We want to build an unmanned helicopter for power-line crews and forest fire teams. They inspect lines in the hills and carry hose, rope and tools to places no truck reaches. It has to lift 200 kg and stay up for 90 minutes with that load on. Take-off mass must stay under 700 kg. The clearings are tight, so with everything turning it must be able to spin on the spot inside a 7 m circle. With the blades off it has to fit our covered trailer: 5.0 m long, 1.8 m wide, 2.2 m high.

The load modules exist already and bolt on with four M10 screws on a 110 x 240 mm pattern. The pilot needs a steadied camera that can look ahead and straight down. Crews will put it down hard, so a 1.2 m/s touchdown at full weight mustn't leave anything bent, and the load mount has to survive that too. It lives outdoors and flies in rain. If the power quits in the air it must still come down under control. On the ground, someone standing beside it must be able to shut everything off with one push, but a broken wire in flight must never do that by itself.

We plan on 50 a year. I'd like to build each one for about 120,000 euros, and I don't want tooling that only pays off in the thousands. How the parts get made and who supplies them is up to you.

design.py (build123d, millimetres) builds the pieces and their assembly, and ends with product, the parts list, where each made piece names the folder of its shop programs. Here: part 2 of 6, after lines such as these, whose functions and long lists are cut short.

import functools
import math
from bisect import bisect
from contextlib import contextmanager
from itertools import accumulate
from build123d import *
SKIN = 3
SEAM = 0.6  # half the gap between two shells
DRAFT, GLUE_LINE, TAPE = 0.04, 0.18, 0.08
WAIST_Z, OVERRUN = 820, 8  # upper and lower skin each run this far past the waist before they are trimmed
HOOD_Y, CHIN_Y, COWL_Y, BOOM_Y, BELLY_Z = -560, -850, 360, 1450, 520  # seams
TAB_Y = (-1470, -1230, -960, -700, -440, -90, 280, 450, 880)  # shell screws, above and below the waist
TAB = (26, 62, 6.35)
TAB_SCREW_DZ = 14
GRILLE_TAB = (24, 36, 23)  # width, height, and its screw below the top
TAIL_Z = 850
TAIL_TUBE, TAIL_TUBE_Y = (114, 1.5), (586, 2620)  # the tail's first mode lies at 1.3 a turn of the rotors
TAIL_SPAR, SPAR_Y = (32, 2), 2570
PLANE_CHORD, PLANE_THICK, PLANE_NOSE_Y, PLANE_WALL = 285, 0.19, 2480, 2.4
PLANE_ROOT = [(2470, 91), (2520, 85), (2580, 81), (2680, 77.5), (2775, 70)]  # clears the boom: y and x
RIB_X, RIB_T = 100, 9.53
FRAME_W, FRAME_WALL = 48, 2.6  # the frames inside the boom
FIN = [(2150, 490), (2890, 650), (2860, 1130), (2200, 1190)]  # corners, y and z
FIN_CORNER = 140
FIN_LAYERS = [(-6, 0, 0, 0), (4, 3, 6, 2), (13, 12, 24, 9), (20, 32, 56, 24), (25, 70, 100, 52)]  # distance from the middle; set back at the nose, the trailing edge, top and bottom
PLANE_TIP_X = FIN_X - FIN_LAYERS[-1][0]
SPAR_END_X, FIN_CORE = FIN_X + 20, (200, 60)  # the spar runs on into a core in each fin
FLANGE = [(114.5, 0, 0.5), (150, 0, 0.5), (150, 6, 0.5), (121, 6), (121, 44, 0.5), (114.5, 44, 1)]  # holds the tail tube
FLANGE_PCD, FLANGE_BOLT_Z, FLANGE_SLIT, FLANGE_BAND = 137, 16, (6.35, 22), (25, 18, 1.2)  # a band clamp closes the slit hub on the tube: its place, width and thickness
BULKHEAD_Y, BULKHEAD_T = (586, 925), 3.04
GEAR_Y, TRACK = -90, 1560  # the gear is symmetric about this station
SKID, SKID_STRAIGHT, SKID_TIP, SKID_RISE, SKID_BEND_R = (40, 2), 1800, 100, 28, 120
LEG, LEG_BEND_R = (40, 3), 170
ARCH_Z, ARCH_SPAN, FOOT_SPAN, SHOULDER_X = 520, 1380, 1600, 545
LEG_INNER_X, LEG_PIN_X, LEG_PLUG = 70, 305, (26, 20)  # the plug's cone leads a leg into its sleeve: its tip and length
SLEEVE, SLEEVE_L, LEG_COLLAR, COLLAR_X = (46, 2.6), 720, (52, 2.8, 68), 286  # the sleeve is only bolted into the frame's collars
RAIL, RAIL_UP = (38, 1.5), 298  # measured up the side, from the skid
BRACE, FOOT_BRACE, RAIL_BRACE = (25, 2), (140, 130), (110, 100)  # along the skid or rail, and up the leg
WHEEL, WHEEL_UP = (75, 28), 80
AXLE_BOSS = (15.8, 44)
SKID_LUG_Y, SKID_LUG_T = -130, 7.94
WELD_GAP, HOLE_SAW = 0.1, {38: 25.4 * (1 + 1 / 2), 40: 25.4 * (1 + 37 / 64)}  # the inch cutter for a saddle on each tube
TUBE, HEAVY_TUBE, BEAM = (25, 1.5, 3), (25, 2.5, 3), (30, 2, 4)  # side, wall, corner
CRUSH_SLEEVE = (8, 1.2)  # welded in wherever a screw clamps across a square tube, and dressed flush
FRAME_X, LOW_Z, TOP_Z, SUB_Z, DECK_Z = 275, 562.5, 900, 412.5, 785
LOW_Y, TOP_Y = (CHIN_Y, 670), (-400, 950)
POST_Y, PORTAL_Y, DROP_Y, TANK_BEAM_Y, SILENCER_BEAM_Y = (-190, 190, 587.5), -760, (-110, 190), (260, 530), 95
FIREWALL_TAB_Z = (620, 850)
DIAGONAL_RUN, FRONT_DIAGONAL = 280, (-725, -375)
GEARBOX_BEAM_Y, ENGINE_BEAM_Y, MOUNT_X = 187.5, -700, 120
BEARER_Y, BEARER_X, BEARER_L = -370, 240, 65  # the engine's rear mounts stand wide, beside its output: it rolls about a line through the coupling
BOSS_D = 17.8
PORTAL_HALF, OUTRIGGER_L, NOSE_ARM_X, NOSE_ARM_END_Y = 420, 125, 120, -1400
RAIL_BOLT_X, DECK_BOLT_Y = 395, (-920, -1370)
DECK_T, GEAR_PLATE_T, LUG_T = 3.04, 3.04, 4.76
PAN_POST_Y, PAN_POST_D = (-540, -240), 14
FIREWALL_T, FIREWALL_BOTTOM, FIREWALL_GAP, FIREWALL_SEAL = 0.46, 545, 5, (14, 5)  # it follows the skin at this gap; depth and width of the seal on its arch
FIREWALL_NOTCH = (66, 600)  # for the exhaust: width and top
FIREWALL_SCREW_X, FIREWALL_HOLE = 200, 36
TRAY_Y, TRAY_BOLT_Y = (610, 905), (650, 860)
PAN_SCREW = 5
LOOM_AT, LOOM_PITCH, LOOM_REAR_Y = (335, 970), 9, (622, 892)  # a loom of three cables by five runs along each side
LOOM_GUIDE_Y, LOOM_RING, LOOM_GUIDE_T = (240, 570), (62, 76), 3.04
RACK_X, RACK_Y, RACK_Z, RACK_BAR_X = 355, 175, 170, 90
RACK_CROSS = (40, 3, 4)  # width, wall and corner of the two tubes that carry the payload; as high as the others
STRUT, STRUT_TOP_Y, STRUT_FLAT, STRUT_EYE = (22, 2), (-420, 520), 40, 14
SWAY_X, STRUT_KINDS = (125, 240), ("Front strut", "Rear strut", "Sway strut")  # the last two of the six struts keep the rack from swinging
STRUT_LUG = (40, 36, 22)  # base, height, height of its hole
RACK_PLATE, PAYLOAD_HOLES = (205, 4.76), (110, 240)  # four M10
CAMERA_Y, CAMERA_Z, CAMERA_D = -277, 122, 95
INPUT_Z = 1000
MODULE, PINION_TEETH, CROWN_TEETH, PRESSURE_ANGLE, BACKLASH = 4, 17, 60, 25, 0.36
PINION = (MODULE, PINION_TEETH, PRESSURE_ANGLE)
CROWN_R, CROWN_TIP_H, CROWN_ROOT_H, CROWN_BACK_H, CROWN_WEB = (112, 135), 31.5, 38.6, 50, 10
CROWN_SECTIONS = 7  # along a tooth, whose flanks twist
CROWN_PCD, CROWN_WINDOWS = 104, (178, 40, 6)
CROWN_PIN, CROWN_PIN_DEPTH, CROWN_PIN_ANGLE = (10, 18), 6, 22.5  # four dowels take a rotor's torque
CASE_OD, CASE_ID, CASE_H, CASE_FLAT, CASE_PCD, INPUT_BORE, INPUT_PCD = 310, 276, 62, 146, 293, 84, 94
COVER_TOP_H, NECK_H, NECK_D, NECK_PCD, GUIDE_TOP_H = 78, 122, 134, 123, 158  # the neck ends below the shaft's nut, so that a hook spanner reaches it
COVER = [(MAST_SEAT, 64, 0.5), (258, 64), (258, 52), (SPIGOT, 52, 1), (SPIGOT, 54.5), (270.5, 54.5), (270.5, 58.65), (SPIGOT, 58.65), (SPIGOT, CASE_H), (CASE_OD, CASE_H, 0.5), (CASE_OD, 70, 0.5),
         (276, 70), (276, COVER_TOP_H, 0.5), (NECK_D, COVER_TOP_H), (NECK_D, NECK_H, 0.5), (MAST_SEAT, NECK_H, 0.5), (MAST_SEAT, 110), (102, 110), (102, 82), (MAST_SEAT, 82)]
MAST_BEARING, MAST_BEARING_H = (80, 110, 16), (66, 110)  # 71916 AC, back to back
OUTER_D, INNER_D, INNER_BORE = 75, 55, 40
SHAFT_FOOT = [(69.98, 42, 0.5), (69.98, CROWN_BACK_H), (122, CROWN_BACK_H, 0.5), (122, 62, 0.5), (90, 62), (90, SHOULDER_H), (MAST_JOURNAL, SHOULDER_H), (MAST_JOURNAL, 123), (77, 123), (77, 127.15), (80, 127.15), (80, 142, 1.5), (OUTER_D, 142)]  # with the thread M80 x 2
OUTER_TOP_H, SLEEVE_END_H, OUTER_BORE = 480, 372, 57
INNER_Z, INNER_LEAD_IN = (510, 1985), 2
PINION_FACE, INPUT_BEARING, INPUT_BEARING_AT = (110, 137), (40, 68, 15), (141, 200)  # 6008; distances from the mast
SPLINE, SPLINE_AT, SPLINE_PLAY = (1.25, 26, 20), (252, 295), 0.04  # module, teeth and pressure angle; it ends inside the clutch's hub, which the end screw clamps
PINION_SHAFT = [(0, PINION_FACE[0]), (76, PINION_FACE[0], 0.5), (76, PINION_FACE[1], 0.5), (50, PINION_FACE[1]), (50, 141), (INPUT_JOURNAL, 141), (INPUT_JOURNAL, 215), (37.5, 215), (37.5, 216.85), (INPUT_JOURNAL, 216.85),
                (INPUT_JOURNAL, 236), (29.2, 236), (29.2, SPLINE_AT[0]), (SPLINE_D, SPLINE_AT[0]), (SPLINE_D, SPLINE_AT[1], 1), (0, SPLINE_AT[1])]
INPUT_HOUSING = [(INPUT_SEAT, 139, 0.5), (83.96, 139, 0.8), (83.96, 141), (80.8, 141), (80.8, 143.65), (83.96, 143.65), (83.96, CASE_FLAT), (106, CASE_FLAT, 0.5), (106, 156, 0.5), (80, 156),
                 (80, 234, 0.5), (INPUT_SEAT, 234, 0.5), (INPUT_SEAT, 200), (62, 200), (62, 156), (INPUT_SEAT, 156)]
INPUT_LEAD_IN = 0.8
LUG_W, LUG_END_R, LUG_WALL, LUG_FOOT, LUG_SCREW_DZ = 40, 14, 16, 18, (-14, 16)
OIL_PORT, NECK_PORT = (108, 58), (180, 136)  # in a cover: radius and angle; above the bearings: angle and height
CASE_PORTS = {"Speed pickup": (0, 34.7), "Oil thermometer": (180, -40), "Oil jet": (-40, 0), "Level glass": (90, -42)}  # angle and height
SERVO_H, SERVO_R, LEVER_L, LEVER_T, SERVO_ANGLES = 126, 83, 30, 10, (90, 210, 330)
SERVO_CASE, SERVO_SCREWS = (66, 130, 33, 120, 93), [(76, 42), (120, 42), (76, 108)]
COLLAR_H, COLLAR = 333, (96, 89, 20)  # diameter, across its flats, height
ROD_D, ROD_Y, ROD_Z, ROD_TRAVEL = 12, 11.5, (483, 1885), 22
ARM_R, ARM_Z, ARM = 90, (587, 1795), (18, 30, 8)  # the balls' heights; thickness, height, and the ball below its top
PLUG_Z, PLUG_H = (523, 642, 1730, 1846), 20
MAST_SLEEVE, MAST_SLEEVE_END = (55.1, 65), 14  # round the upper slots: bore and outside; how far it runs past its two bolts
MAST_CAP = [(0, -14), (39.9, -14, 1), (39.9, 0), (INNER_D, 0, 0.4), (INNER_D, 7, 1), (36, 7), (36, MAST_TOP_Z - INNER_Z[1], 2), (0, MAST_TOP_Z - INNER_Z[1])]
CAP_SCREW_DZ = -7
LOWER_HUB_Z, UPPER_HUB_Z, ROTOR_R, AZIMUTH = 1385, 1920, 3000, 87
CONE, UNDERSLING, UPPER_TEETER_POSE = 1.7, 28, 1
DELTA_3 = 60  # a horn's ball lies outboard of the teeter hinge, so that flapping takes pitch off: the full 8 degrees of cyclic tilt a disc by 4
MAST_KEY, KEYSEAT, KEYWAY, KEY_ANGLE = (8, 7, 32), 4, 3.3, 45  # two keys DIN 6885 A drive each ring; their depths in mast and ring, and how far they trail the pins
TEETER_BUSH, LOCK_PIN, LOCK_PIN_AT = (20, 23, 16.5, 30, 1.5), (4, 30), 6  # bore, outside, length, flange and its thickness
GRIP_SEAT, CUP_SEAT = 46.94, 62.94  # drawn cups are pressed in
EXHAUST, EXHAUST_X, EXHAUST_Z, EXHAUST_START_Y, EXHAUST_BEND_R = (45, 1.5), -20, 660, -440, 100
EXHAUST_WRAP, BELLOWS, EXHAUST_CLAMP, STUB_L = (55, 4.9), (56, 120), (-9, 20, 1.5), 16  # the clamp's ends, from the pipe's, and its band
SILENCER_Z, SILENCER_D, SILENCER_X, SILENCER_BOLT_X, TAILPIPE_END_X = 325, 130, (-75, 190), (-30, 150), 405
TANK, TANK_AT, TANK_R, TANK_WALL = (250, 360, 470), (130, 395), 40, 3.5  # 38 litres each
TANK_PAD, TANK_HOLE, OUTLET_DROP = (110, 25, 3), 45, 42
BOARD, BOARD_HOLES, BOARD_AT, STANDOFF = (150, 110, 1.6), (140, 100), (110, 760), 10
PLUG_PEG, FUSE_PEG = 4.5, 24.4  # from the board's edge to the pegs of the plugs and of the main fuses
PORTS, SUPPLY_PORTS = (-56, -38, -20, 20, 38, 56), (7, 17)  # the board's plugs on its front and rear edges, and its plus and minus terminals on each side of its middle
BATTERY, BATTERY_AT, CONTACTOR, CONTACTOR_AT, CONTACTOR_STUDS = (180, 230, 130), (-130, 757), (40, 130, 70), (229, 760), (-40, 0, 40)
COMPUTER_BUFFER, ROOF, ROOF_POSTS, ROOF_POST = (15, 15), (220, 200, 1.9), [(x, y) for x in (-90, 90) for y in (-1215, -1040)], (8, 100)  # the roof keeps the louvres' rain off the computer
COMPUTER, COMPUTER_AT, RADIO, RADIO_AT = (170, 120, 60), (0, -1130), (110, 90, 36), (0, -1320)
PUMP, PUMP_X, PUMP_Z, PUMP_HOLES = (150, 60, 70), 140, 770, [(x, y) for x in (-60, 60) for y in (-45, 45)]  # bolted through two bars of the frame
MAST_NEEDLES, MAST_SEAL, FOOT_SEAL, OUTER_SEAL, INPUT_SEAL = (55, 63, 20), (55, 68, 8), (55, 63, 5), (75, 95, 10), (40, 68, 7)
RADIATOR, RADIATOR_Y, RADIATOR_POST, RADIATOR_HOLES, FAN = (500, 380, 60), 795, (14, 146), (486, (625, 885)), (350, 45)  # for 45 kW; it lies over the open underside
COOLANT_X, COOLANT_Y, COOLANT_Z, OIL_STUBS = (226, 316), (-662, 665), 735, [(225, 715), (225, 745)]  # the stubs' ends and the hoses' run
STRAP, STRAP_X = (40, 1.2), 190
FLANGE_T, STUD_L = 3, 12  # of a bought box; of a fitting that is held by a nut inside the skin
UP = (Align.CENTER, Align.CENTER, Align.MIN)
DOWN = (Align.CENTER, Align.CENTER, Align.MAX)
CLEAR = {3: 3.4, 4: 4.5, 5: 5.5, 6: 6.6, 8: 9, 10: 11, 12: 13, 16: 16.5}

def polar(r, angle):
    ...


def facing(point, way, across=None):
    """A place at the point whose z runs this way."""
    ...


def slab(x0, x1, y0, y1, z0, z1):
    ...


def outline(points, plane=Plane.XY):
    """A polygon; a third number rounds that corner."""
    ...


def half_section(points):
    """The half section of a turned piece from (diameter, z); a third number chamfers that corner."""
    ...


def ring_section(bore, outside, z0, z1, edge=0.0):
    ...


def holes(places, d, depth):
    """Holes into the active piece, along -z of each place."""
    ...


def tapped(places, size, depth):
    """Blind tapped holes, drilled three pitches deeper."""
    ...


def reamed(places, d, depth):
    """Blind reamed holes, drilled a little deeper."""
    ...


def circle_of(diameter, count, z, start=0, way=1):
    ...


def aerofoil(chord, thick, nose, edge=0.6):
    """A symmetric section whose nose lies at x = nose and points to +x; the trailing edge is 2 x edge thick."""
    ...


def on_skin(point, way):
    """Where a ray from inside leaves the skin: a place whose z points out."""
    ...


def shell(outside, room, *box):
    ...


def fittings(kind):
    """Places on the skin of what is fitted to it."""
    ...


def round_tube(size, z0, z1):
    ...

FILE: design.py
def make_tail_flange():
    disc, end = FLANGE[2][1], FLANGE[-1][1]
    with BuildPart() as part:
        revolve(half_section(FLANGE), Axis.Z)
        holes(circle_of(FLANGE_PCD, 4, disc, 45), CLEAR[6], disc)
        holes([facing((70, 0, FLANGE_BOLT_Z), (1, 0, 0))], 8.2, 140)
        with Locations((0, 0, end)):
            Box(FLANGE_SLIT[0], 140, FLANGE_SLIT[1], align=DOWN, mode=Mode.SUBTRACT)
    return part.part


def make_tail_spar():
    with BuildPart() as part:
        add(round_tube(TAIL_SPAR, -SPAR_END_X, SPAR_END_X))
    return part.part


PLANE_SIDE = Plane((0, 0, 0), x_dir=(0, -1, 0), z_dir=(-1, 0, 0))  # x forward, y up


def plane_section():
    return aerofoil(PLANE_CHORD, PLANE_THICK, -PLANE_NOSE_Y, PLANE_WALL - 0.9)


def plane_room(wall):
    """What lies under the upper skin's inside, to just past the trailing edge."""
    skin = max(plane_section().edges(), key=lambda edge: edge.length)
    ends = (0.5, 0 if (skin @ 0.25).Y > 0 else 1)
    along = [ends[0] + (ends[1] - ends[0]) * (k / 18) ** 1.8 for k in range(19)]
    top = [skin @ u + ((skin % u) * math.copysign(wall, ends[1] - ends[0])).rotate(Axis.Z, 90) for u in along]
    inside = Edge.make_spline([*top, top[-1] + (top[-1] - top[-2]).normalized() * 8])
    return Face(Wire([inside, *Wire.make_polygon([inside @ 1, ((inside @ 1).X - 2, -30), (top[0].X + 2, -30), inside @ 0], close=False).edges()]))


def plane_root():
    """What is cut from the left tailplane to clear the boom, seen from above."""
    edge = [Vector(x, y) for y, x in PLANE_ROOT]
    return Face(Wire([*arcs_through(edge), *Wire.make_polygon([edge[-1], (-1, edge[-1].Y), (-1, edge[0].Y), edge[0]], close=False).edges()]))


def make_plane_skin_a():
    """The upper skin on the left, about the tail's axis; turned over, it is the lower one on the right."""
    with BuildPart() as part:
        with BuildSketch(PLANE_SIDE):
            add(plane_section())
            split(bisect_by=Plane.XZ.offset(-GLUE_LINE / 2), keep=Keep.BOTTOM)
            add(plane_room(PLANE_WALL), mode=Mode.SUBTRACT)
        extrude(amount=SEAM - PLANE_TIP_X)
        extrude(plane_root(), amount=50, both=True, mode=Mode.SUBTRACT)
    return part.part


def make_plane_skin_b():
    with BuildPart() as part:
        add(make_plane_skin_a().mirror(Plane.XY))
    return part.part


def make_plane_rib():
    """From x = 0 outward; the fins are bonded to the outer ones."""
    with BuildPart() as part:
        with BuildSketch(PLANE_SIDE):
            add(plane_room(PLANE_WALL + 0.1))
            add(plane_room(PLANE_WALL + 0.1).mirror(Plane.XZ), mode=Mode.INTERSECT)
            split(bisect_by=Plane.YZ.offset(25 - PLANE_NOSE_Y - PLANE_CHORD))
            for d, y in ((TAIL_SPAR[0] + 0.2, SPAR_Y), (26, SPAR_Y + 48)):
                with Locations((-y, 0)):
                    Circle(d / 2, mode=Mode.SUBTRACT)
        extrude(amount=-RIB_T)
    return part.part


@functools.cache
def fin_body(wall=0):
    """Half a fin, on the +x side of its middle plane."""
    layers = []
    for k, (x, *backs) in enumerate(FIN_LAYERS):
        a, b = FIN_LAYERS[max(k - 1, 0)], FIN_LAYERS[min(k + 1, len(FIN_LAYERS) - 1)]
        slopes = [(b[i] - a[i]) / (b[0] - a[0]) for i in (1, 2, 3)]
        shift = -wall if b is FIN_LAYERS[k] else -wall * slopes[0] / math.hypot(1, slopes[0])
        nose, tail, ends = [back + s * shift + wall * math.hypot(1, s) for back, s in zip(backs, slopes)]
        moves = [(nose, ends), (-tail, ends), (-tail, -ends), (nose, -ends)]
        corners = [(y + dy, z + dz + (dy * (FIN[i ^ 1][1] - z) / (FIN[i ^ 1][0] - y)), FIN_CORNER - ends) for i, ((y, z), (dy, dz)) in enumerate(zip(FIN, moves))]
        layers.append(outline(corners, Plane.YZ.offset(x + shift)).outer_wire())
    return Solid.make_loft(layers)


@functools.cache
def fin_skin(side):
    """The half of a fin on this side of its middle plane."""
    half = shell(fin_body(), fin_body(SKIN), GLUE_LINE / 2, 50, 2000, 3000, 400, 1300)
    return half if side > 0 else half.mirror(Plane.YZ)


def make_left_fin_skin():
    with BuildPart() as part:
        add(fin_skin(1))
    return part.part


def make_right_fin_skin():
    with BuildPart() as part:
        add(fin_skin(-1))
    return part.part


def inner_fin_skin(side):
    """It faces the boom, and lets the spar in."""
    with BuildPart() as part:
        add(fin_skin(-side))
        holes([facing((-side * 40, SPAR_Y, TAIL_Z), (-side, 0, 0))], TAIL_SPAR[0] + 1, 30)
    return part.part


def make_left_inner_fin_skin():
    return inner_fin_skin(1)


def make_right_inner_fin_skin():
    return inner_fin_skin(-1)


def make_fin_core():
    """Holds the fin's skins apart, and is bonded on the spar's end."""
    half = FIN_LAYERS[-1][0] - SKIN - 0.1
    with BuildPart() as part:
        with BuildSketch(Plane.YZ):
            with Locations((SPAR_Y, TAIL_Z)):
                SlotOverall(*FIN_CORE)
                SlotOverall(*(size - 2 * FRAME_WALL for size in FIN_CORE), mode=Mode.SUBTRACT)
                Circle(TAIL_SPAR[0] / 2 + 4)
                Rectangle(FRAME_WALL, FIN_CORE[1] - 1)
                Rectangle(FIN_CORE[0] - 1, FRAME_WALL)
        extrude(amount=half, both=True)
        holes([facing((half, SPAR_Y, TAIL_Z), (1, 0, 0))], TAIL_SPAR[0] + 0.3, 2 * half)
    return part.part


# ================================================================ landing gear
SKID_Z = SKID[0] / 2
SIDE_L = math.hypot(TRACK / 2 - SHOULDER_X, ARCH_Z - SKID_Z)  # skid, legs, rail and braces of a side lie in one plane


def leg_line(up, end):
    """A leg's axis in the plane of its side: along the skid from the middle, and up. end: -1 front, 1 rear."""
    return Vector(end * (FOOT_SPAN / 2 - (FOOT_SPAN - ARCH_SPAN) / 2 * up / SIDE_L), up)


def side_plane(side):
    """x runs aft and y up the side."""
    up = Vector(side * (SHOULDER_X - TRACK / 2), 0, ARCH_Z - SKID_Z).normalized()
    return Plane((side * TRACK / 2, GEAR_Y, SKID_Z), x_dir=(0, 1, 0), z_dir=Vector(0, 1, 0).cross(up))


def bent_tube(size, points, radius):
    """A tube along straights through the points, with bends of that radius between."""
    with BuildLine(mode=Mode.PRIVATE) as line:
        FilletPolyline(*points, radius=radius)
    start = Plane(points[0], z_dir=Vector(points[1]) - Vector(points[0]))
    bore = [Wire.make_circle(d / 2, start) for d in (size[0], size[0] - 2 * size[1])]
    return Solid.sweep(bore[0], line.wire(), inner_wires=bore[1:])


def notch(point, way, d):
    """Saddles the active tube onto one of diameter d."""
    holes([facing(Vector(point) + Vector(way).normalized() * 100, way)], HOLE_SAW[d], 200)


def skid_path():
    reach, rise = polar(SKID_TIP, SKID_RISE)
    return [(0, -SKID_STRAIGHT / 2 - reach, rise), (0, -SKID_STRAIGHT / 2, 0), (0, SKID_STRAIGHT / 2, 0), (0, SKID_STRAIGHT / 2 + reach, rise)]


def make_skid():
    with BuildPart() as part:
        add(bent_tube(SKID, skid_path(), SKID_BEND_R))
    return part.part


def leg_path(end):
    """A half-beam of the left side, from the middle of its arch. The foot stops short of the skid's axis, so that the saddle has no feather edge."""
    shoulder, foot = Vector(SHOULDER_X, 0, 0), Vector(TRACK / 2, end * (FOOT_SPAN - ARCH_SPAN) / 2, SKID_Z - ARCH_Z)
    return [Vector(LEG_INNER_X, 0, 0), shoulder, foot + (shoulder - foot).normalized() * 11], foot


def wheel_axis(end):
    """Where the wheel's axle crosses a leg of the left side, and its way outward."""
    plane = side_plane(1)
    return plane.from_local_coords(leg_line(WHEEL_UP, end)) - Vector(0, GEAR_Y + end * ARCH_SPAN / 2, ARCH_Z), plane.z_dir


def leg(end):
    path, foot = leg_path(end)
    point, way = wheel_axis(end)
    with BuildPart() as part:
        add(bent_tube(LEG, path, LEG_BEND_R))
        notch(foot, (0, 1, 0), SKID[0])
        holes([facing((LEG_PIN_X, 30, 0), (0, 1, 0))], 10.2, 60)  # level, where the bending is least
        holes([facing(point + way * 30, way)], AXLE_BOSS[0] + 2 * WELD_GAP, 60)
    return part.part


def make_leg_a():
    """Front left and rear right."""
    return leg(-1)


def make_leg_b():
    """Rear left and front right."""
    return leg(1)


def stay_ends(kind):
    """In the plane of a side: each end of a rail or brace, with the way and diameter of the tube that it meets."""
    leg_way = leg_line(1, -1) - leg_line(0, -1)
    if kind == "rail":
        return [(leg_line(RAIL_UP, end), leg_line(1, end) - leg_line(0, end), LEG[0]) for end in (-1, 1)]
    (along, rise), base, d = (FOOT_BRACE, 0, SKID[0]) if kind == "foot" else (RAIL_BRACE, RAIL_UP, RAIL[0])
    return [(leg_line(base, -1) + Vector(along, 0), Vector(1, 0), d), (leg_line(base + rise, -1), leg_way, LEG[0])]


def stay_place(kind):
    (a, *_), (b, *_) = stay_ends(kind)
    return Plane(a, x_dir=(0, 0, 1), z_dir=b - a)


def stay_notches(kind):
    """The same ends as the tube sees them, which runs along its own z."""
    place = stay_place(kind)
    return [(place.to_local_coords(p), place.to_local_coords(place.origin + way), d) for p, way, d in stay_ends(kind)]


def stay(kind, size):
    ends = stay_notches(kind)
    with BuildPart() as part:
        add(round_tube(size, 4, round(ends[1][0].Z) - 4))
        for end in ends:
            notch(*end)
    return part.part


def make_side_rail():
    return stay("rail", RAIL)


def make_foot_brace():
    return stay("foot", BRACE)


def make_rail_brace():
    return stay("upper", BRACE)


def make_axle_boss():
    d, length = AXLE_BOSS
    with BuildPart() as part:
        revolve(half_section([(0, 0), (d, 0, 0.5), (d, length, 0.5), (0, length)]), Axis.Z)
        tapped([Pos(0, 0, length)], 8, 16)
    return part.part


def make_skid_lug():
    """For the ground-handling wheels and the tie-down. It stands along the top of the skid, and its hook points aft."""
    with BuildPart() as part:
        with BuildSketch():
            add(outline([(-28, 0), (28, 0), (28, 4), (10, 12, 8), (10, 30, 4), (34, 30, 4), (34, 44, 6), (-12, 44, 12), (-12, 14, 8), (-28, 4)]))
        extrude(amount=SKID_LUG_T / 2, both=True)
    return part.part


def make_arch_sleeve():
    with BuildPart() as part:
        add(round_tube(SLEEVE, -SLEEVE_L / 2, SLEEVE_L / 2))
        holes([facing((30, 0, s * LEG_PIN_X), (1, 0, 0)) for s in (1, -1)], 10.2, 60)
    return part.part


def make_leg_collar():
    with BuildPart() as part:
        add(round_tube(LEG_COLLAR, -LEG_COLLAR[2] / 2, LEG_COLLAR[2] / 2))
        holes([facing((30, 0, LEG_PIN_X - COLLAR_X), (1, 0, 0))], 10.2, 60)
    return part.part


def make_gear_plate():
    top = LOW_Z + TUBE[0] / 2 - ARCH_Z - 4
    with BuildPart() as part:
        with BuildSketch():
            add(outline([(-44, top, 4), (-44, top - 22, 10), (-32, -36, 28), (32, -36, 28), (44, top - 22, 10), (44, top, 4)]))
            Circle(LEG_COLLAR[0] / 2 + WELD_GAP, mode=Mode.SUBTRACT)
        extrude(amount=GEAR_PLATE_T)
    return part.part


# ================================================================ frame
HALF = TUBE[0] / 2
BAY_H = TOP_Z - LOW_Z - TUBE[0]
INNER_SPAN = 2 * FRAME_X - TUBE[0]
FIREWALL_Y = POST_Y[0] - HALF


def square_tube(size, length, lean=0):
    """Along z from 0; both ends are mitred by lean degrees, rising toward +x."""
    side, wall, corner = size
    with BuildPart(mode=Mode.PRIVATE) as part:
        with BuildSketch(Plane.XY.offset(-side)):
            RectangleRounded(side, side, corner)
            RectangleRounded(side - 2 * wall, side - 2 * wall, corner - wall, mode=Mode.SUBTRACT)
        extrude(amount=length + 2 * side)
        way = Vector(-math.sin(math.radians(lean)), 0, math.cos(math.radians(lean)))
        split(bisect_by=Plane((0, 0, 0), z_dir=way), keep=Keep.TOP)
        split(bisect_by=Plane((0, 0, length), z_dir=way), keep=Keep.BOTTOM)
    return part.part


SLEEVE_HOLE = CRUSH_SLEEVE[0] + 2 * WELD_GAP


def member(length, upright=(), across=(), size=TUBE, d=SLEEVE_HOLE):
    """A square tube, with holes for sleeves along its y (upright as fitted) and its x at these distances."""
    with BuildPart() as part:
        add(square_tube(size, length))
        if upright:
            holes([facing((0, size[0], z), (0, 1, 0)) for z in upright], d, 2 * size[0])
        if across:
            holes([facing((size[0], 0, z), (1, 0, 0)) for z in across], SLEEVE_HOLE, 2 * size[0])
    return part.part


def diagonal(run):
    with BuildPart() as part:
        add(square_tube(TUBE, math.hypot(run, BAY_H), math.degrees(math.atan2(run, BAY_H))))
    return part.part


def make_lower_longeron():
    return member(LOW_Y[1] - LOW_Y[0], size=HEAVY_TUBE)


def make_upper_longeron():
    return member(TOP_Y[1] - TOP_Y[0], [y - TOP_Y[0] for y in TRAY_BOLT_Y])


def make_post():
    return member(BAY_H)


def make_portal_post():
    return member(DECK_Z - LOW_Z - HALF - TUBE[0])


def make_drop_post():
    return member(LOW_Z - SUB_Z - TUBE[0])


def make_diagonal():
    return diagonal(DIAGONAL_RUN)


def make_front_diagonal():
    return diagonal(FRONT_DIAGONAL[1] - FRONT_DIAGONAL[0])


def make_cross_tube():
    return member(INNER_SPAN, across=[INNER_SPAN / 2 + side * STRAP_X for side in (1, -1)])


def make_firewall_bar():
    return member(INNER_SPAN, across=[INNER_SPAN / 2 + x for x in sorted({x for x, _ in pump_screws()})])


def make_silencer_bar():
    return member(INNER_SPAN, [INNER_SPAN / 2 + x for x in SILENCER_BOLT_X])


def crush_sleeve(size):
    with BuildPart() as part:
        add(round_tube(CRUSH_SLEEVE, -size[0] / 2, size[0] / 2))
    return part.part


def make_tube_sleeve():
    return crush_sleeve(TUBE)


def make_beam_sleeve():
    return crush_sleeve(BEAM)


def make_sub_bar():
    return member(DROP_Y[1] - DROP_Y[0] + TUBE[0])


def beam(screws=()):
    middle = FRAME_X + HALF
    return member(2 * middle, [middle - MOUNT_X, middle + MOUNT_X], [middle + x for x in screws], BEAM, BOSS_D + 2 * WELD_GAP)


def make_mount_beam():
    return beam()


def make_engine_beam():
    """Between the lower longerons."""
    return member(INNER_SPAN, [INNER_SPAN / 2 + side * MOUNT_X for side in (1, -1)], size=BEAM, d=BOSS_D + 2 * WELD_GAP)


def make_engine_bearer():
    """Lies across an upper longeron, and reaches inward."""
    return member(BEARER_L, [FRAME_X + HALF - BEARER_X], size=BEAM, d=BOSS_D + 2 * WELD_GAP)


def make_firewall_beam():
    """The front one under the gearbox."""
    return beam((-FIREWALL_SCREW_X, FIREWALL_SCREW_X))


def make_mount_boss():
    with BuildPart() as part:
        revolve(half_section([(10, 0), (BOSS_D, 0, 0.5), (BOSS_D, BEAM[0], 0.5), (10, BEAM[0])]), Axis.Z)
    return part.part


def make_portal_beam():
    return member(2 * PORTAL_HALF, [PORTAL_HALF + side * RAIL_BOLT_X for side in (1, -1)])


def make_outrigger():
    return member(OUTRIGGER_L, [RAIL_BOLT_X - FRAME_X - HALF])


def make_nose_arm():
    return member(PORTAL_Y - HALF - NOSE_ARM_END_Y, [PORTAL_Y - HALF - y for y in DECK_BOLT_Y])


def pan_post_length():
    return math.floor(2 * (LOW_Z - HALF - fittings("pan")[0].position.Z - SKIN - 0.6)) / 2


def make_pan_post():
    with BuildPart() as part:
        Cylinder(PAN_POST_D / 2, pan_post_length(), align=UP)
        tapped([facing((0, 0, 0), (0, 0, -1))], PAN_SCREW, 14)
    return part.part


def make_grille_tab():
    """Hangs from y = 0."""
    width, height, drop = GRILLE_TAB
    with BuildPart() as part:
        with BuildSketch():
            add(outline([(-width / 2, 0), (width / 2, 0), (width / 2, -height, 10), (-width / 2, -height, 10)]))
            with Locations((0, -drop)):
                Circle(5 / 2, mode=Mode.SUBTRACT)  # tapped M5
        extrude(amount=-LUG_T)
    return part.part


def loom_guide(x, z):
    """A ring about the left loom, on a leg whose foot stands at x and z."""
    hole, outside = LOOM_RING
    foot = Vector(x - LOOM_AT[0], z - LOOM_AT[1])
    with BuildPart() as part:
        with BuildSketch():
            Circle(outside / 2)
            add(outline([(foot.X - 10, foot.Y), (foot.X + 10, foot.Y), (18, -18), (-18, 18)]))
            Circle(hole / 2, mode=Mode.SUBTRACT)
        extrude(amount=LOOM_GUIDE_T / 2, both=True)
    return part.part


def make_loom_guide():
    return loom_guide(FRAME_X, TOP_Z + HALF)


def make_tall_loom_guide():
    """On the portal beam, beside the engine."""
    return loom_guide(LOOM_AT[0], DECK_Z)


def make_bulkhead():
    """About the tail tube's axis."""
    half, top, reach = INNER_SPAN / 2, TOP_Z + HALF - TAIL_Z - 1, FLANGE[1][0] / 2 + 3
    with BuildPart() as part:
        with BuildSketch():
            add(outline([(-half, top), (-half, 0), (-70, -reach, 30), (70, -reach, 30), (half, 0), (half, top), (110, top, 30), (60, reach, 30), (-60, reach, 30), (-110, top, 30)]))
            Circle(TAIL_TUBE[0] / 2 + 1, mode=Mode.SUBTRACT)
            with PolarLocations(FLANGE_PCD / 2, 4, 45):
                Circle(CLEAR[6] / 2, mode=Mode.SUBTRACT)
            for x, y, d in ((122, 2, 70), (195, 17, 48)):
                with Locations((x, y), (-x, y)):
                    Circle(d / 2, mode=Mode.SUBTRACT)
        extrude(amount=BULKHEAD_T)
    return part.part


def waist_edge(y0, y1, count):
    """Points just inside the skin at the height of the deck."""
    spots = [on_skin((0, y0 + (y1 - y0) * k / (count - 1), DECK_Z), (1, 0, 0)) for k in range(count)]
    return [Vector(p.X, p.Y) for p in ((spot * Pos(0, 0, -SKIN - 2.5)).position for spot in spots)]


def arcs_through(points):
    return [Edge.make_three_point_arc(*points[k:k + 3]) for k in range(0, len(points) - 2, 2)]


def make_waist_rail():
    """The left one; turned over, it is the right."""
    edge = waist_edge(PORTAL_Y - 14, TAB_Y[-1] + 30, 11)
    inner = RAIL_BOLT_X - 18
    with BuildPart() as part:
        with BuildSketch():
            with BuildLine():
                add(arcs_through(edge))
                Polyline(edge[-1], (edge[-1].X - 45, edge[-1].Y), (inner, POST_Y[2] + 40), (inner, edge[0].Y), edge[0])
            make_face()
            with Locations([(RAIL_BOLT_X, y) for y in (PORTAL_Y, *POST_Y)]):
                Circle(CLEAR[5] / 2, mode=Mode.SUBTRACT)
            with Locations([(inner + 44, y) for y in (-580, -330, 20)]):
                SlotOverall(180, 44, rotation=90, mode=Mode.SUBTRACT)
        extrude(amount=DECK_T / 2, both=True)
    return part.part


def corners(at, size, inset=8):
    """The four screws of a box, in its flanges."""
    return [(at[0] + sx * (size[0] / 2 + inset), at[1] + sy * (size[1] / 2 - inset)) for sx in (-1, 1) for sy in (-1, 1)]


def make_nose_deck():
    edge = waist_edge(TAB_Y[0] - 25, CHIN_Y - 30, 7)
    other = [Vector(-p.X, p.Y) for p in edge]
    with BuildPart() as part:
        with BuildSketch():
            with BuildLine():
                add(arcs_through(edge) + arcs_through(other))
                Line(edge[0], other[0])
                Line(edge[-1], other[-1])
            make_face()
            with Locations([(s * NOSE_ARM_X, y) for s in (1, -1) for y in DECK_BOLT_Y] + ROOF_POSTS):
                Circle(CLEAR[5] / 2, mode=Mode.SUBTRACT)
            with Locations(corners(COMPUTER_AT, COMPUTER) + corners(RADIO_AT, RADIO)):
                Circle(CLEAR[4] / 2, mode=Mode.SUBTRACT)
            for x, y, d in ((260, -1000, 170), (215, -1160, 100), (0, -975, 140)):
                with Locations((x, y), (-x, y)):
                    Circle(d / 2, mode=Mode.SUBTRACT)
        extrude(amount=DECK_T)
    return part.part


def make_rain_roof():
    with BuildPart() as part:
        with BuildSketch():
            with Locations(COMPUTER_AT):
                RectangleRounded(*ROOF[:2], 15)
            with Locations(ROOF_POSTS):
                Circle(CLEAR[5] / 2, mode=Mode.SUBTRACT)
        extrude(amount=ROOF[2])
    return part.part


def make_shell_tab():
    """Its face is z = 0, and its origin on the waist."""
    width, height, thick = TAB
    foot = DECK_Z + DECK_T - WAIST_Z
    with BuildPart() as part:
        with BuildSketch():
            add(outline([(-width / 2, foot), (width / 2, foot), (width / 2, foot + height, 10), (-width / 2, foot + height, 10)]))
            with Locations((0, TAB_SCREW_DZ), (0, -TAB_SCREW_DZ)):
                Circle(5 / 2, mode=Mode.SUBTRACT)  # tapped M5
        extrude(amount=-thick)
    return part.part


def firewall_screws():
    """Two through the gearbox's beam, and four in tabs on the posts."""
    return [(side * FIREWALL_SCREW_X, TOP_Z + HALF + BEAM[0] / 2) for side in (1, -1)] + [(side * (FRAME_X + HALF + GRILLE_TAB[2]), z) for side in (1, -1) for z in FIREWALL_TAB_Z]


def pump_screws():
    return [(s * PUMP_X + dx, PUMP_Z + dz) for s in (1, -1) for dx, dz in PUMP_HOLES]


FIREWALL_GROMMETS = [(-PUMP_X - 20, 862), (150, 1010), (-150, 1010), (COOLANT_X[1], COOLANT_Z), (-COOLANT_X[1], COOLANT_Z)]  # fuel, engine loom, generator, coolant


def firewall_edge(gap, lowest):
    """Arcs in x and z, this far inside the skin: from that height on the left over the crown, and down again."""
    sides = [on_skin((0, FIREWALL_Y, z), (1, 0, 0)) for z in (FIREWALL_BOTTOM, 590, 640, 730, WAIST_Z + 10) if z >= lowest]
    crown = [on_skin((0, FIREWALL_Y, WAIST_Z + 10), (x, 0, z)) for x, z in (polar(1, 15 * k) for k in range(1, 7))]
    half = [Vector(p.X, p.Z) for p in ((spot * Pos(0, 0, -SKIN - gap)).position for spot in sides + crown)]
    return arcs_through(half + [Vector(-p.X, p.Y) for p in half[-2::-1]])


def make_firewall():
    """Lies in x and z as fitted, back at y = 0. It is lowered over the longerons, and the posts close its slots."""
    edge, (notch_w, notch_top) = firewall_edge(FIREWALL_GAP, FIREWALL_BOTTOM), FIREWALL_NOTCH
    with BuildPart() as part:
        with BuildSketch(Plane.XZ):
            with BuildLine():
                add(edge)
                Line(edge[-1] @ 1, edge[0] @ 0)
            make_face()
            for side in (1, -1):
                with Locations((side * FRAME_X, TOP_Z + HALF + 0.5)):
                    Rectangle(TUBE[0] + 1, 500, align=(Align.CENTER, Align.MAX), mode=Mode.SUBTRACT)
                with Locations((side * (RAIL_BOLT_X + 80), DECK_Z + DECK_T / 2)):
                    SlotOverall(202, DECK_T + 2, mode=Mode.SUBTRACT)
            with Locations((EXHAUST_X, notch_top - 100)):
                SlotOverall(200, notch_w, rotation=90, mode=Mode.SUBTRACT)
            for d, places in ((90, [(0, INPUT_Z)]), (CLEAR[5], firewall_screws() + pump_screws()), (FIREWALL_HOLE, FIREWALL_GROMMETS), (LOOM_RING[0], [(side * LOOM_AT[0], LOOM_AT[1]) for side in (1, -1)])):
                with Locations(places):
                    Circle(d / 2, mode=Mode.SUBTRACT)
        extrude(amount=FIREWALL_T)
    return part.part


def make_firewall_seal():
    """A channel on the firewall's arch."""
    depth, width = FIREWALL_SEAL
    band = lambda outer, inner: Plane.XZ.offset(FIREWALL_T / 2) * Face(Wire([*outer, *inner, Edge.make_line(outer[0] @ 0, inner[0] @ 0), Edge.make_line(outer[-1] @ 1, inner[-1] @ 1)]))
    outer, floor, inner = (firewall_edge(gap, WAIST_Z) for gap in (0.8, FIREWALL_GAP, depth))
    with BuildPart() as part:
        extrude(band(outer, inner), amount=width / 2, both=True)
        extrude(band(floor, firewall_edge(depth + 2, WAIST_Z)), amount=FIREWALL_T / 2, both=True, mode=Mode.SUBTRACT)
    return part.part


def board_posts():
    return [(BOARD_AT[0] + sx * BOARD_HOLES[0] / 2, BOARD_AT[1] + sy * BOARD_HOLES[1] / 2) for sx in (-1, 0, 1) for sy in (-1, 1)]


def lid_screws():
    return [(BOARD_AT[0], BOARD_AT[1] + s * (BOARD[1] / 2 + 14)) for s in (-1, 1)]


def radiator_posts():
    return [(side * RADIATOR_HOLES[0] / 2, y) for side in (-1, 1) for y in RADIATOR_HOLES[1]]


def make_radiator_post():
    d, length = RADIATOR_POST
    with BuildPart() as part:
        Cylinder(d / 2, length, align=UP)
        tapped([facing((0, 0, 0), (0, 0, -1)), Pos(0, 0, length)], 5, 12)
    return part.part


def make_power_tray():
    with BuildPart() as part:
        with BuildSketch():
            with Locations((0, sum(TRAY_Y) / 2)):
                RectangleRounded(2 * FRAME_X + TUBE[0], TRAY_Y[1] - TRAY_Y[0], 10)
            for d, places in ((CLEAR[5], [(s * FRAME_X, y) for s in (1, -1) for y in TRAY_BOLT_Y] + corners(BATTERY_AT, BATTERY) + radiator_posts()), (CLEAR[3], board_posts()),
                              (CLEAR[4], lid_screws() + corners(CONTACTOR_AT, CONTACTOR)), (130, [BATTERY_AT])):
                with Locations(places):
                    Circle(d / 2, mode=Mode.SUBTRACT)
        extrude(amount=DECK_T)
    return part.part


def make_power_board():
    with BuildPart() as part:
        with BuildSketch():
            RectangleRounded(BOARD[0], BOARD[1], 3)
            with GridLocations(BOARD_HOLES[0] / 2, BOARD_HOLES[1], 3, 2):
                Circle(1.6, mode=Mode.SUBTRACT)
            with Locations([(x, side * (BOARD[1] / 2 - PLUG_PEG)) for side in (1, -1) for x in PORTS]):
                Circle(1.5, mode=Mode.SUBTRACT)
            with Locations([(FUSE_PEG - BOARD[0] / 2, side * SUPPLY_PORTS[0]) for side in (1, -1)]):
                Circle(1.2, mode=Mode.SUBTRACT)
        extrude(amount=BOARD[2])
    return part.part


def make_board_cover():
    length, width, height, wall = BOARD[0] + 12, BOARD[1] + 12, 52, 2
    with BuildPart() as part:
        with BuildSketch():
            RectangleRounded(length, width, 8)
        extrude(amount=height)
        with BuildSketch():
            SlotOverall(width + 32, 18, rotation=90)
        extrude(amount=FLANGE_T)
        with BuildSketch():
            RectangleRounded(length - 2 * wall, width - 2 * wall, 8 - wall)
        extrude(amount=height - wall, mode=Mode.SUBTRACT)
        with Locations([(x, -width / 2, 0) for x in (-38, 38)] + [(x, width / 2, 0) for x in (-38, 38)]):
            Box(54, 10, 30, align=UP, mode=Mode.SUBTRACT)  # the looms' ways
        with Locations((-length / 2, 0, 0)):
            Box(10, 50, 30, align=UP, mode=Mode.SUBTRACT)
        holes([Pos(0, y - BOARD_AT[1], FLANGE_T) for _, y in lid_screws()], CLEAR[4], FLANGE_T)
    return part.part


# ================================================================ payload rack, tanks and exhaust
RACK_TOP = RACK_Z + HALF


def strut_ends(side, end):
    """The bolts at the foot and the head of a strut; end 0 is the front, 1 the rear, 2 the sway strut."""
    if end == 2:
        return Vector(side * SWAY_X[0], RACK_Y, RACK_TOP + STRUT_LUG[2]), Vector(side * SWAY_X[1], SILENCER_BEAM_Y, SUB_Z - HALF - STRUT_LUG[2])
    return Vector(side * RACK_X, (2 * end - 1) * (RACK_Y - 10), RACK_TOP + STRUT_LUG[2]), Vector(side * FRAME_X, STRUT_TOP_Y[end], LOW_Z - HALF - STRUT_LUG[2])


def strut(end):
    """Along z from its foot's bolt; both ends are pressed flat across x."""
    d, wall = STRUT
    foot, head = strut_ends(1, end)
    length, width = (head - foot).length, math.pi * (d - wall) / 2 + wall
    with BuildPart() as part:
        for origin, way in ((-STRUT_EYE, 1), (length + STRUT_EYE, -1)):
            flat, round_again = Plane.XY.offset(origin + way * STRUT_FLAT), Plane.XY.offset(origin + way * (STRUT_FLAT + 1.2 * d))
            with BuildSketch(flat) as pressed:
                SlotOverall(width, 2 * wall, rotation=90)
            extrude(amount=-way * STRUT_FLAT)
            with BuildSketch(round_again, mode=Mode.PRIVATE) as full:
                SlotOverall(d + 0.01, d, rotation=90)
            loft([pressed.sketch.face(), full.sketch.face()], ruled=True)
        add(round_tube(STRUT, STRUT_FLAT + 1.2 * d - STRUT_EYE, length + STRUT_EYE - STRUT_FLAT - 1.2 * d))
        holes([facing((10, 0, z), (1, 0, 0)) for z in (0, length)], 8.4, 20)
        holes([facing((0, d, STRUT_FLAT + 1.5 * d - STRUT_EYE), (0, 1, 0))], 3, d)  # drain
    return part.part


def make_front_strut():
    return strut(0)


def make_rear_strut():
    return strut(1)


def make_sway_strut():
    return strut(2)


def make_strut_lug():
    base, height, eye = STRUT_LUG
    with BuildPart() as part:
        with BuildSketch():
            add(outline([(-base / 2, 0), (base / 2, 0), (13, height, 12), (-13, height, 12)]))
            with Locations((0, eye)):
                Circle(8.4 / 2, mode=Mode.SUBTRACT)
        extrude(amount=LUG_T)
    return part.part


def make_rack_side():
    return member(2 * RACK_Y + 2 * TUBE[0])


def make_rack_cross():
    width, wall, corner = RACK_CROSS
    with BuildPart() as part:
        with BuildSketch():
            RectangleRounded(width, TUBE[0], corner)
            RectangleRounded(width - 2 * wall, TUBE[0] - 2 * wall, corner - wall, mode=Mode.SUBTRACT)
        extrude(amount=2 * RACK_X - TUBE[0])
    return part.part


def make_rack_bar():
    return member(2 * RACK_Y - RACK_CROSS[0])


CAMERA_PCD = 58

def make_rack_plate():
    width, thick = RACK_PLATE
    with BuildPart() as part:
        with BuildSketch():
            add(outline([(-width / 2 + 5, RACK_Y, 8), (-width / 2 + 5, -RACK_Y, 20), (-42, CAMERA_Y - 42, 30), (42, CAMERA_Y - 42, 30), (width / 2 - 5, -RACK_Y, 20), (width / 2 - 5, RACK_Y, 8)]))
            with GridLocations(*PAYLOAD_HOLES, 2, 2):
                Circle(CLEAR[10] / 2, mode=Mode.SUBTRACT)
            SlotOverall(190, 100, rotation=90, mode=Mode.SUBTRACT)
            with Locations((0, CAMERA_Y)):
                Circle(8, mode=Mode.SUBTRACT)
                with PolarLocations(CAMERA_PCD / 2, 3, 90):
                    Circle(5.5 / 2, mode=Mode.SUBTRACT)
        extrude(amount=thick)
    return part.part


def tank_body(wall=0):
    with BuildPart(mode=Mode.PRIVATE) as part:
        with Locations((0, 0, TANK[2] / 2)):
            Box(*(side - 2 * wall for side in TANK))
        fillet(part.edges(), TANK_R - wall)
    return part.part


TANK_FILLER = (0, -90)


def filler_at(side):
    """The right tank is the left one turned round."""
    return side * (TANK_AT[0] + TANK_FILLER[0]), TANK_AT[1] + side * TANK_FILLER[1]


def make_fuel_tank():
    with BuildPart() as part:
        add(tank_body())
        add(tank_body(TANK_WALL), mode=Mode.SUBTRACT)
        holes([Pos(*TANK_FILLER, TANK[2]), facing((0, 0, 0), (0, 0, -1))], TANK_HOLE, 10)
    return part.part


def exhaust_path(short=BELLOWS[1]):
    """From the turbine's stub down at 45 degrees, to this far short of the silencer's."""
    end = polar(SILENCER_D / 2 + 5 + short, 135)
    return [(EXHAUST_X, EXHAUST_START_Y, EXHAUST_Z), (EXHAUST_X, SILENCER_Z - EXHAUST_Z, EXHAUST_Z), (EXHAUST_X, end[0], SILENCER_Z + end[1])]


def make_exhaust_pipe():
    """Clamped to the turbine; the bellows at its other end let the engine move on its buffers."""
    with BuildPart() as part:
        add(bent_tube(EXHAUST, exhaust_path(), EXHAUST_BEND_R))
    return part.part


def make_exhaust_wrap():
    start, corner, end = map(Vector, exhaust_path())
    with BuildPart() as part:
        add(bent_tube(EXHAUST_WRAP, [start + (0, EXHAUST_CLAMP[1] + 4, 0), corner, end + (corner - end).normalized() * 10], EXHAUST_BEND_R))
    return part.part


# ================================================================ gearbox
LUG_ANGLES = [math.degrees(math.atan2(y * GEARBOX_BEAM_Y, x * MOUNT_X)) for x in (1, -1) for y in (1, -1)]


def base_radius(module, teeth, pressure):
    return module * teeth / 2 * math.cos(math.radians(pressure))


def tooth_angle(r, module, teeth, pressure):
    """Half the angle that an involute tooth takes up at radius r."""
    involute, base = lambda a: math.tan(a) - a, base_radius(module, teeth, pressure)
    return math.pi / 2 / teeth + involute(math.radians(pressure)) - involute(math.acos(min(base / r, 1)))


def tooth_gap(module, teeth, pressure, play=0):
    """The gap beside the tooth that points to +x, less the play."""
    root, base, tip, pitch = module * (teeth / 2 - 1.25) + 4 * play, base_radius(module, teeth, pressure), module * (teeth / 2 + 1) + 0.5, 360 / teeth
    at = lambda r, s: polar(r, pitch / 2 + s * (pitch / 2 - math.degrees(tooth_angle(r, module, teeth, pressure) + play / r)))
    with BuildSketch(mode=Mode.PRIVATE) as gap:
        with BuildLine():
            for s in (-1, 1):
                Spline(*(at(base + (tip - base) * (k / 5) ** 1.6, s) for k in range(6)))
                Line(at(root, s), at(base, s))
            for r in (root, tip):
                RadiusArc(at(r, 1), at(r, -1), r)
        make_face()
        if not play:
            fillet(gap.vertices().sort_by_distance((0, 0, 0))[:2], min(0.45 * module, 0.9 * (base - root)))
    return gap.sketch.face()


def crown_gap(r, h):
    """Half the gap between two teeth of a crown (face) gear at radius r, h from the pinion's axis: the rack that rolls with the pinion there."""
    rolling = r * PINION_TEETH / CROWN_TEETH
    return rolling * tooth_angle(rolling, *PINION) + BACKLASH / 2 - (h - rolling) * math.tan(math.acos(base_radius(*PINION) / rolling))


def make_crown_gear():
    """Its back lies on z = 0."""
    inner, outer = CROWN_R
    tip, root = CROWN_BACK_H - CROWN_TIP_H, CROWN_BACK_H - CROWN_ROOT_H
    sections = [outline([(s * crown_gap(r, CROWN_BACK_H - z), z, *corner) for s, z, *corner in ((-1, root, 1.2), (1, root, 1.2), (1, tip + 0.5), (-1, tip + 0.5))], Plane.YZ.offset(r)).outer_wire()
                for r in (inner - 0.5 + (outer - inner + 1) * k / (CROWN_SECTIONS - 1) for k in range(CROWN_SECTIONS))]
    with BuildPart() as part:
        revolve(half_section(crown_blank()), Axis.Z)
        holes(circle_of(CROWN_PCD, 8, CROWN_WEB), CLEAR[8], CROWN_WEB)
        reamed(circle_of(CROWN_PCD, 4, 0, CROWN_PIN_ANGLE, -1), CROWN_PIN[0], CROWN_PIN_DEPTH)
        holes(circle_of(CROWN_WINDOWS[0], CROWN_WINDOWS[2], CROWN_WEB), CROWN_WINDOWS[1], CROWN_WEB)
        with PolarLocations(0, CROWN_TEETH):
            add(Solid.make_loft(sections), mode=Mode.SUBTRACT)
    return part.part


def crown_blank():
    tip = CROWN_BACK_H - CROWN_TIP_H
    return [(70, 0, 0.8), (2 * CROWN_R[1], 0, 0.5), (2 * CROWN_R[1], tip), (2 * CROWN_R[0], tip), (2 * CROWN_R[0], CROWN_WEB), (70, CROWN_WEB)]


def make_pinion_shaft():
    """Along z, measured from the mast; a tooth points to +x."""
    with BuildPart() as part:
        revolve(half_section(PINION_SHAFT), Axis.Z)
        for (module, teeth, pressure), (start, end) in ((PINION, PINION_FACE), (SPLINE, SPLINE_AT)):
            gap = Solid.extrude(Pos(0, 0, start) * tooth_gap(module, teeth, pressure), (0, 0, end - start))
            with PolarLocations(0, teeth):
                add(gap, mode=Mode.SUBTRACT)
        tapped([Pos(0, 0, SPLINE_AT[1])], 10, 20)
    return part.part


def make_input_housing():
    with BuildPart() as part:
        revolve(half_section(INPUT_HOUSING), Axis.Z)
        holes(circle_of(INPUT_PCD, 4, 156, 45), CLEAR[6], 10)
    return part.part


def case_section():
    return ring_section(CASE_ID, CASE_OD, -CASE_H, CASE_H, 0.8)


def lug_screws():
    return [facing((*polar(CASE_OD / 2, angle), z), (*polar(1, angle), 0)) for angle in LUG_ANGLES for z in LUG_SCREW_DZ]


def radial(d, angle, h):
    """A place on a cylinder about the mast, whose z points out."""
    return facing((*polar(d / 2, angle), h), (*polar(1, angle), 0), (0, 0, 1))


def make_gear_case():
    flat = Plane((0, -CASE_FLAT, 0), x_dir=(1, 0, 0), z_dir=(0, -1, 0)).location
    with BuildPart() as part:
        revolve(case_section(), Axis.Z)
        add(slab(-100, 100, -CASE_OD, -CASE_FLAT, -CASE_H, CASE_H), mode=Mode.SUBTRACT)
        holes([flat], INPUT_BORE, 30)
        with Locations(flat):
            Cone(INPUT_BORE / 2 - 1, INPUT_BORE / 2 + INPUT_LEAD_IN, INPUT_LEAD_IN + 1, align=DOWN, mode=Mode.SUBTRACT)
        holes([flat * place for place in circle_of(INPUT_PCD, 4, 0, 45)], 6, 20)
        for way in (1, -1):
            tapped(circle_of(CASE_PCD, 8, way * CASE_H, 22.5, way), 8, 16)
        holes(lug_screws(), 10, 25)
        holes([radial(CASE_OD, *port) for port in CASE_PORTS.values()], 12, 25)
    return part.part


def servo_screw_places():
    return [Rot(0, 0, angle) * Pos(u, v, COVER_TOP_H) for angle in SERVO_ANGLES for u, v in SERVO_SCREWS]


def make_gear_cover():
    with BuildPart() as part:
        revolve(half_section(COVER), Axis.Z)
        holes(circle_of(CASE_PCD, 8, 70, 22.5), CLEAR[8], 8)
        tapped(circle_of(NECK_PCD, 6, NECK_H, 30), 5, 16)
        tapped(servo_screw_places(), 6, 8.5)
        holes([Pos(*polar(*OIL_PORT), COVER_TOP_H)], 12, 14)
    return part.part


def make_bearing_spacer():
    """Ground to the measured width of its cover's shoulder, which sets the bearings' preload."""
    with BuildPart() as part:
        revolve(ring_section(80.1, 88, MAST_BEARING_H[0] + MAST_BEARING[2], MAST_BEARING_H[1], 0.3), Axis.Z)
    return part.part


LUG_BOLT_R, LUG_SEAT_H = math.hypot(MOUNT_X, GEARBOX_BEAM_Y), TOP_Z + HALF + BEAM[0] - INPUT_Z


def make_gearbox_lug():
    """x runs out from the mast; z is the gearbox's."""
    inner, wall, end, top = CASE_OD / 2 - 4, CASE_OD / 2 + LUG_WALL, LUG_BOLT_R + LUG_END_R, LUG_SEAT_H + LUG_FOOT
    with BuildPart() as part:
        extrude(outline([(inner, LUG_SEAT_H), (end, LUG_SEAT_H), (end, top), (wall, top, 10), (wall, 30, 4), (inner, 30)], Plane.XZ), amount=LUG_W / 2, both=True)
        plan = [(inner, LUG_W / 2), (wall + 10, LUG_W / 2), (end, LUG_END_R - 1.5, LUG_END_R - 1)]
        extrude(outline([*plan, *((x, -y, *rest) for x, y, *rest in plan[::-1])]), amount=100, both=True, mode=Mode.INTERSECT)
        Cylinder(CASE_OD / 2, 200, mode=Mode.SUBTRACT)
        holes([facing((wall, 0, z), (1, 0, 0)) for z in LUG_SCREW_DZ], CLEAR[10], 25)
        holes([Pos(LUG_BOLT_R, 0, top)], CLEAR[10], LUG_FOOT)
    return part.part


def outer_shaft_section():
    top, (_, seat, width) = OUTER_TOP_H, FOOT_SEAL
    return half_section([(OUTER_BORE, 42 + width), (seat, 42 + width), (seat, 42, 0.5), *SHAFT_FOOT, (OUTER_D, top, 1), (68, top, 0.5), (68, top - 10), (CUP_SEAT, top - 10), (CUP_SEAT, top - 32), (OUTER_BORE, top - 32)])


def across_shaft(d, z, way):
    """The two places where a diameter along this way leaves a shaft."""
    return [facing(Vector(way) * (s * d / 2) + Vector(0, 0, z), Vector(way) * s) for s in (1, -1)]


def keyseats(d, z, angle):
    """The floors of two opposite keyseats in a shaft."""
    return [radial(d - 2 * KEYSEAT, angle + turn, z) for turn in (0, 180)]


def outer_keyseats():
    return keyseats(OUTER_D, LOWER_HUB_Z + UNDERSLING - INPUT_Z, 90 - DELTA_3 + KEY_ANGLE)


def inner_keyseats():
    return keyseats(INNER_D, UPPER_HUB_Z + UNDERSLING, 90 + DELTA_3 - KEY_ANGLE)


def key_outline():
    with BuildSketch(mode=Mode.PRIVATE) as sketch:
        SlotOverall(MAST_KEY[2], MAST_KEY[0])
    return sketch.sketch.face()


def make_outer_shaft():
    with BuildPart() as part:
        revolve(outer_shaft_section(), Axis.Z)
        holes(circle_of(CROWN_PCD, 8, 62), 8, 12)
        holes(circle_of(CROWN_PCD, 4, 62, CROWN_PIN_ANGLE), CROWN_PIN[0], 12)
        holes(across_shaft(OUTER_D, COLLAR_H, (1, 0, 0)), 10, 15)
        holes(across_shaft(OUTER_D, LOWER_HUB_Z + UNDERSLING - INPUT_Z, polar(1, 90 - DELTA_3)), TEETER_BUSH[0], 15)
        for floor in outer_keyseats():
            extrude(floor * key_outline(), amount=MAST_KEY[1], mode=Mode.SUBTRACT)
    return part.part


def drive_sleeve_section():
    bore = INNER_D + 0.04
    return half_section([(bore, 42, 0.8), *SHAFT_FOOT, (OUTER_D, SLEEVE_END_H, 1), (bore, SLEEVE_END_H, 0.8), (bore, 58.65), (58.2, 58.65), (58.2, 56), (bore, 56)])


def make_drive_sleeve():
    """Carries the lower crown gear, and gives its torque to the inner shaft through two fitted bolts."""
    with BuildPart() as part:
        revolve(drive_sleeve_section(), Axis.Z)
        holes(circle_of(CROWN_PCD, 8, 62), 8, 12)
        holes(circle_of(CROWN_PCD, 4, 62, -CROWN_PIN_ANGLE), CROWN_PIN[0], 12)
        holes(across_shaft(OUTER_D, COLLAR_H, (1, 0, 0)), 10, 15)
        holes(across_shaft(OUTER_D, INPUT_Z - PLUG_Z[1], (1, 0, 0)), 8, 15)
    return part.part


def arm_slots(levels):
    """Through the active piece: the slots in which the control rods' arms slide."""
    thick, height, below_top = ARM
    slot = outline([(x * (thick / 2 + 0.2), z * (height / 2 + ROD_TRAVEL + 5), 5.5) for x, z in ((1, 1), (-1, 1), (-1, -1), (1, -1))], Plane.XZ)
    for z in levels:
        extrude(Pos(0, 0, z + below_top - height / 2) * slot, amount=INNER_D, both=True, mode=Mode.SUBTRACT)


def make_mast_sleeve():
    """Stiffens the inner shaft where the arms come out of it."""
    with BuildPart() as part:
        revolve(mast_sleeve_section(), Axis.Z)
        arm_slots(ARM_Z[1:])
        holes([facing((MAST_SLEEVE[1], 0, z), (1, 0, 0)) for z in PLUG_Z[2:]], 8, 2 * MAST_SLEEVE[1])
    return part.part


def mast_sleeve_section():
    (bore, outside), low, high = MAST_SLEEVE, PLUG_Z[2] - MAST_SLEEVE_END, PLUG_Z[3] + MAST_SLEEVE_END
    return half_section([(bore, low, 0.8), (outside, low, 3), (outside, high, 3), (bore, high, 0.8)])


def make_inner_shaft():
    with BuildPart() as part:
        revolve(half_section([(d, z, *edge) for d, edge, zs in ((INNER_D, [INNER_LEAD_IN], INNER_Z), (INNER_BORE, [], INNER_Z[::-1])) for z in zs]), Axis.Z)
        arm_slots(ARM_Z)
        for z, d in (*((z, 8) for z in PLUG_Z), (INPUT_Z - COLLAR_H, 10), (INNER_Z[1] + CAP_SCREW_DZ, CLEAR[5])):
            holes(across_shaft(INNER_D, z, (1, 0, 0)), d, 12)
        holes(across_shaft(INNER_D, UPPER_HUB_Z + UNDERSLING, polar(1, 90 + DELTA_3)), TEETER_BUSH[0], 14)
        for floor in inner_keyseats():
            extrude(floor * key_outline(), amount=MAST_KEY[1], mode=Mode.SUBTRACT)
    return part.part


def make_mast_cap():
    with BuildPart() as part:
        revolve(half_section(MAST_CAP), Axis.Z)
        tapped(across_shaft(MAST_CAP[1][0], CAP_SCREW_DZ, (1, 0, 0)), 5, 11)
    return part.part
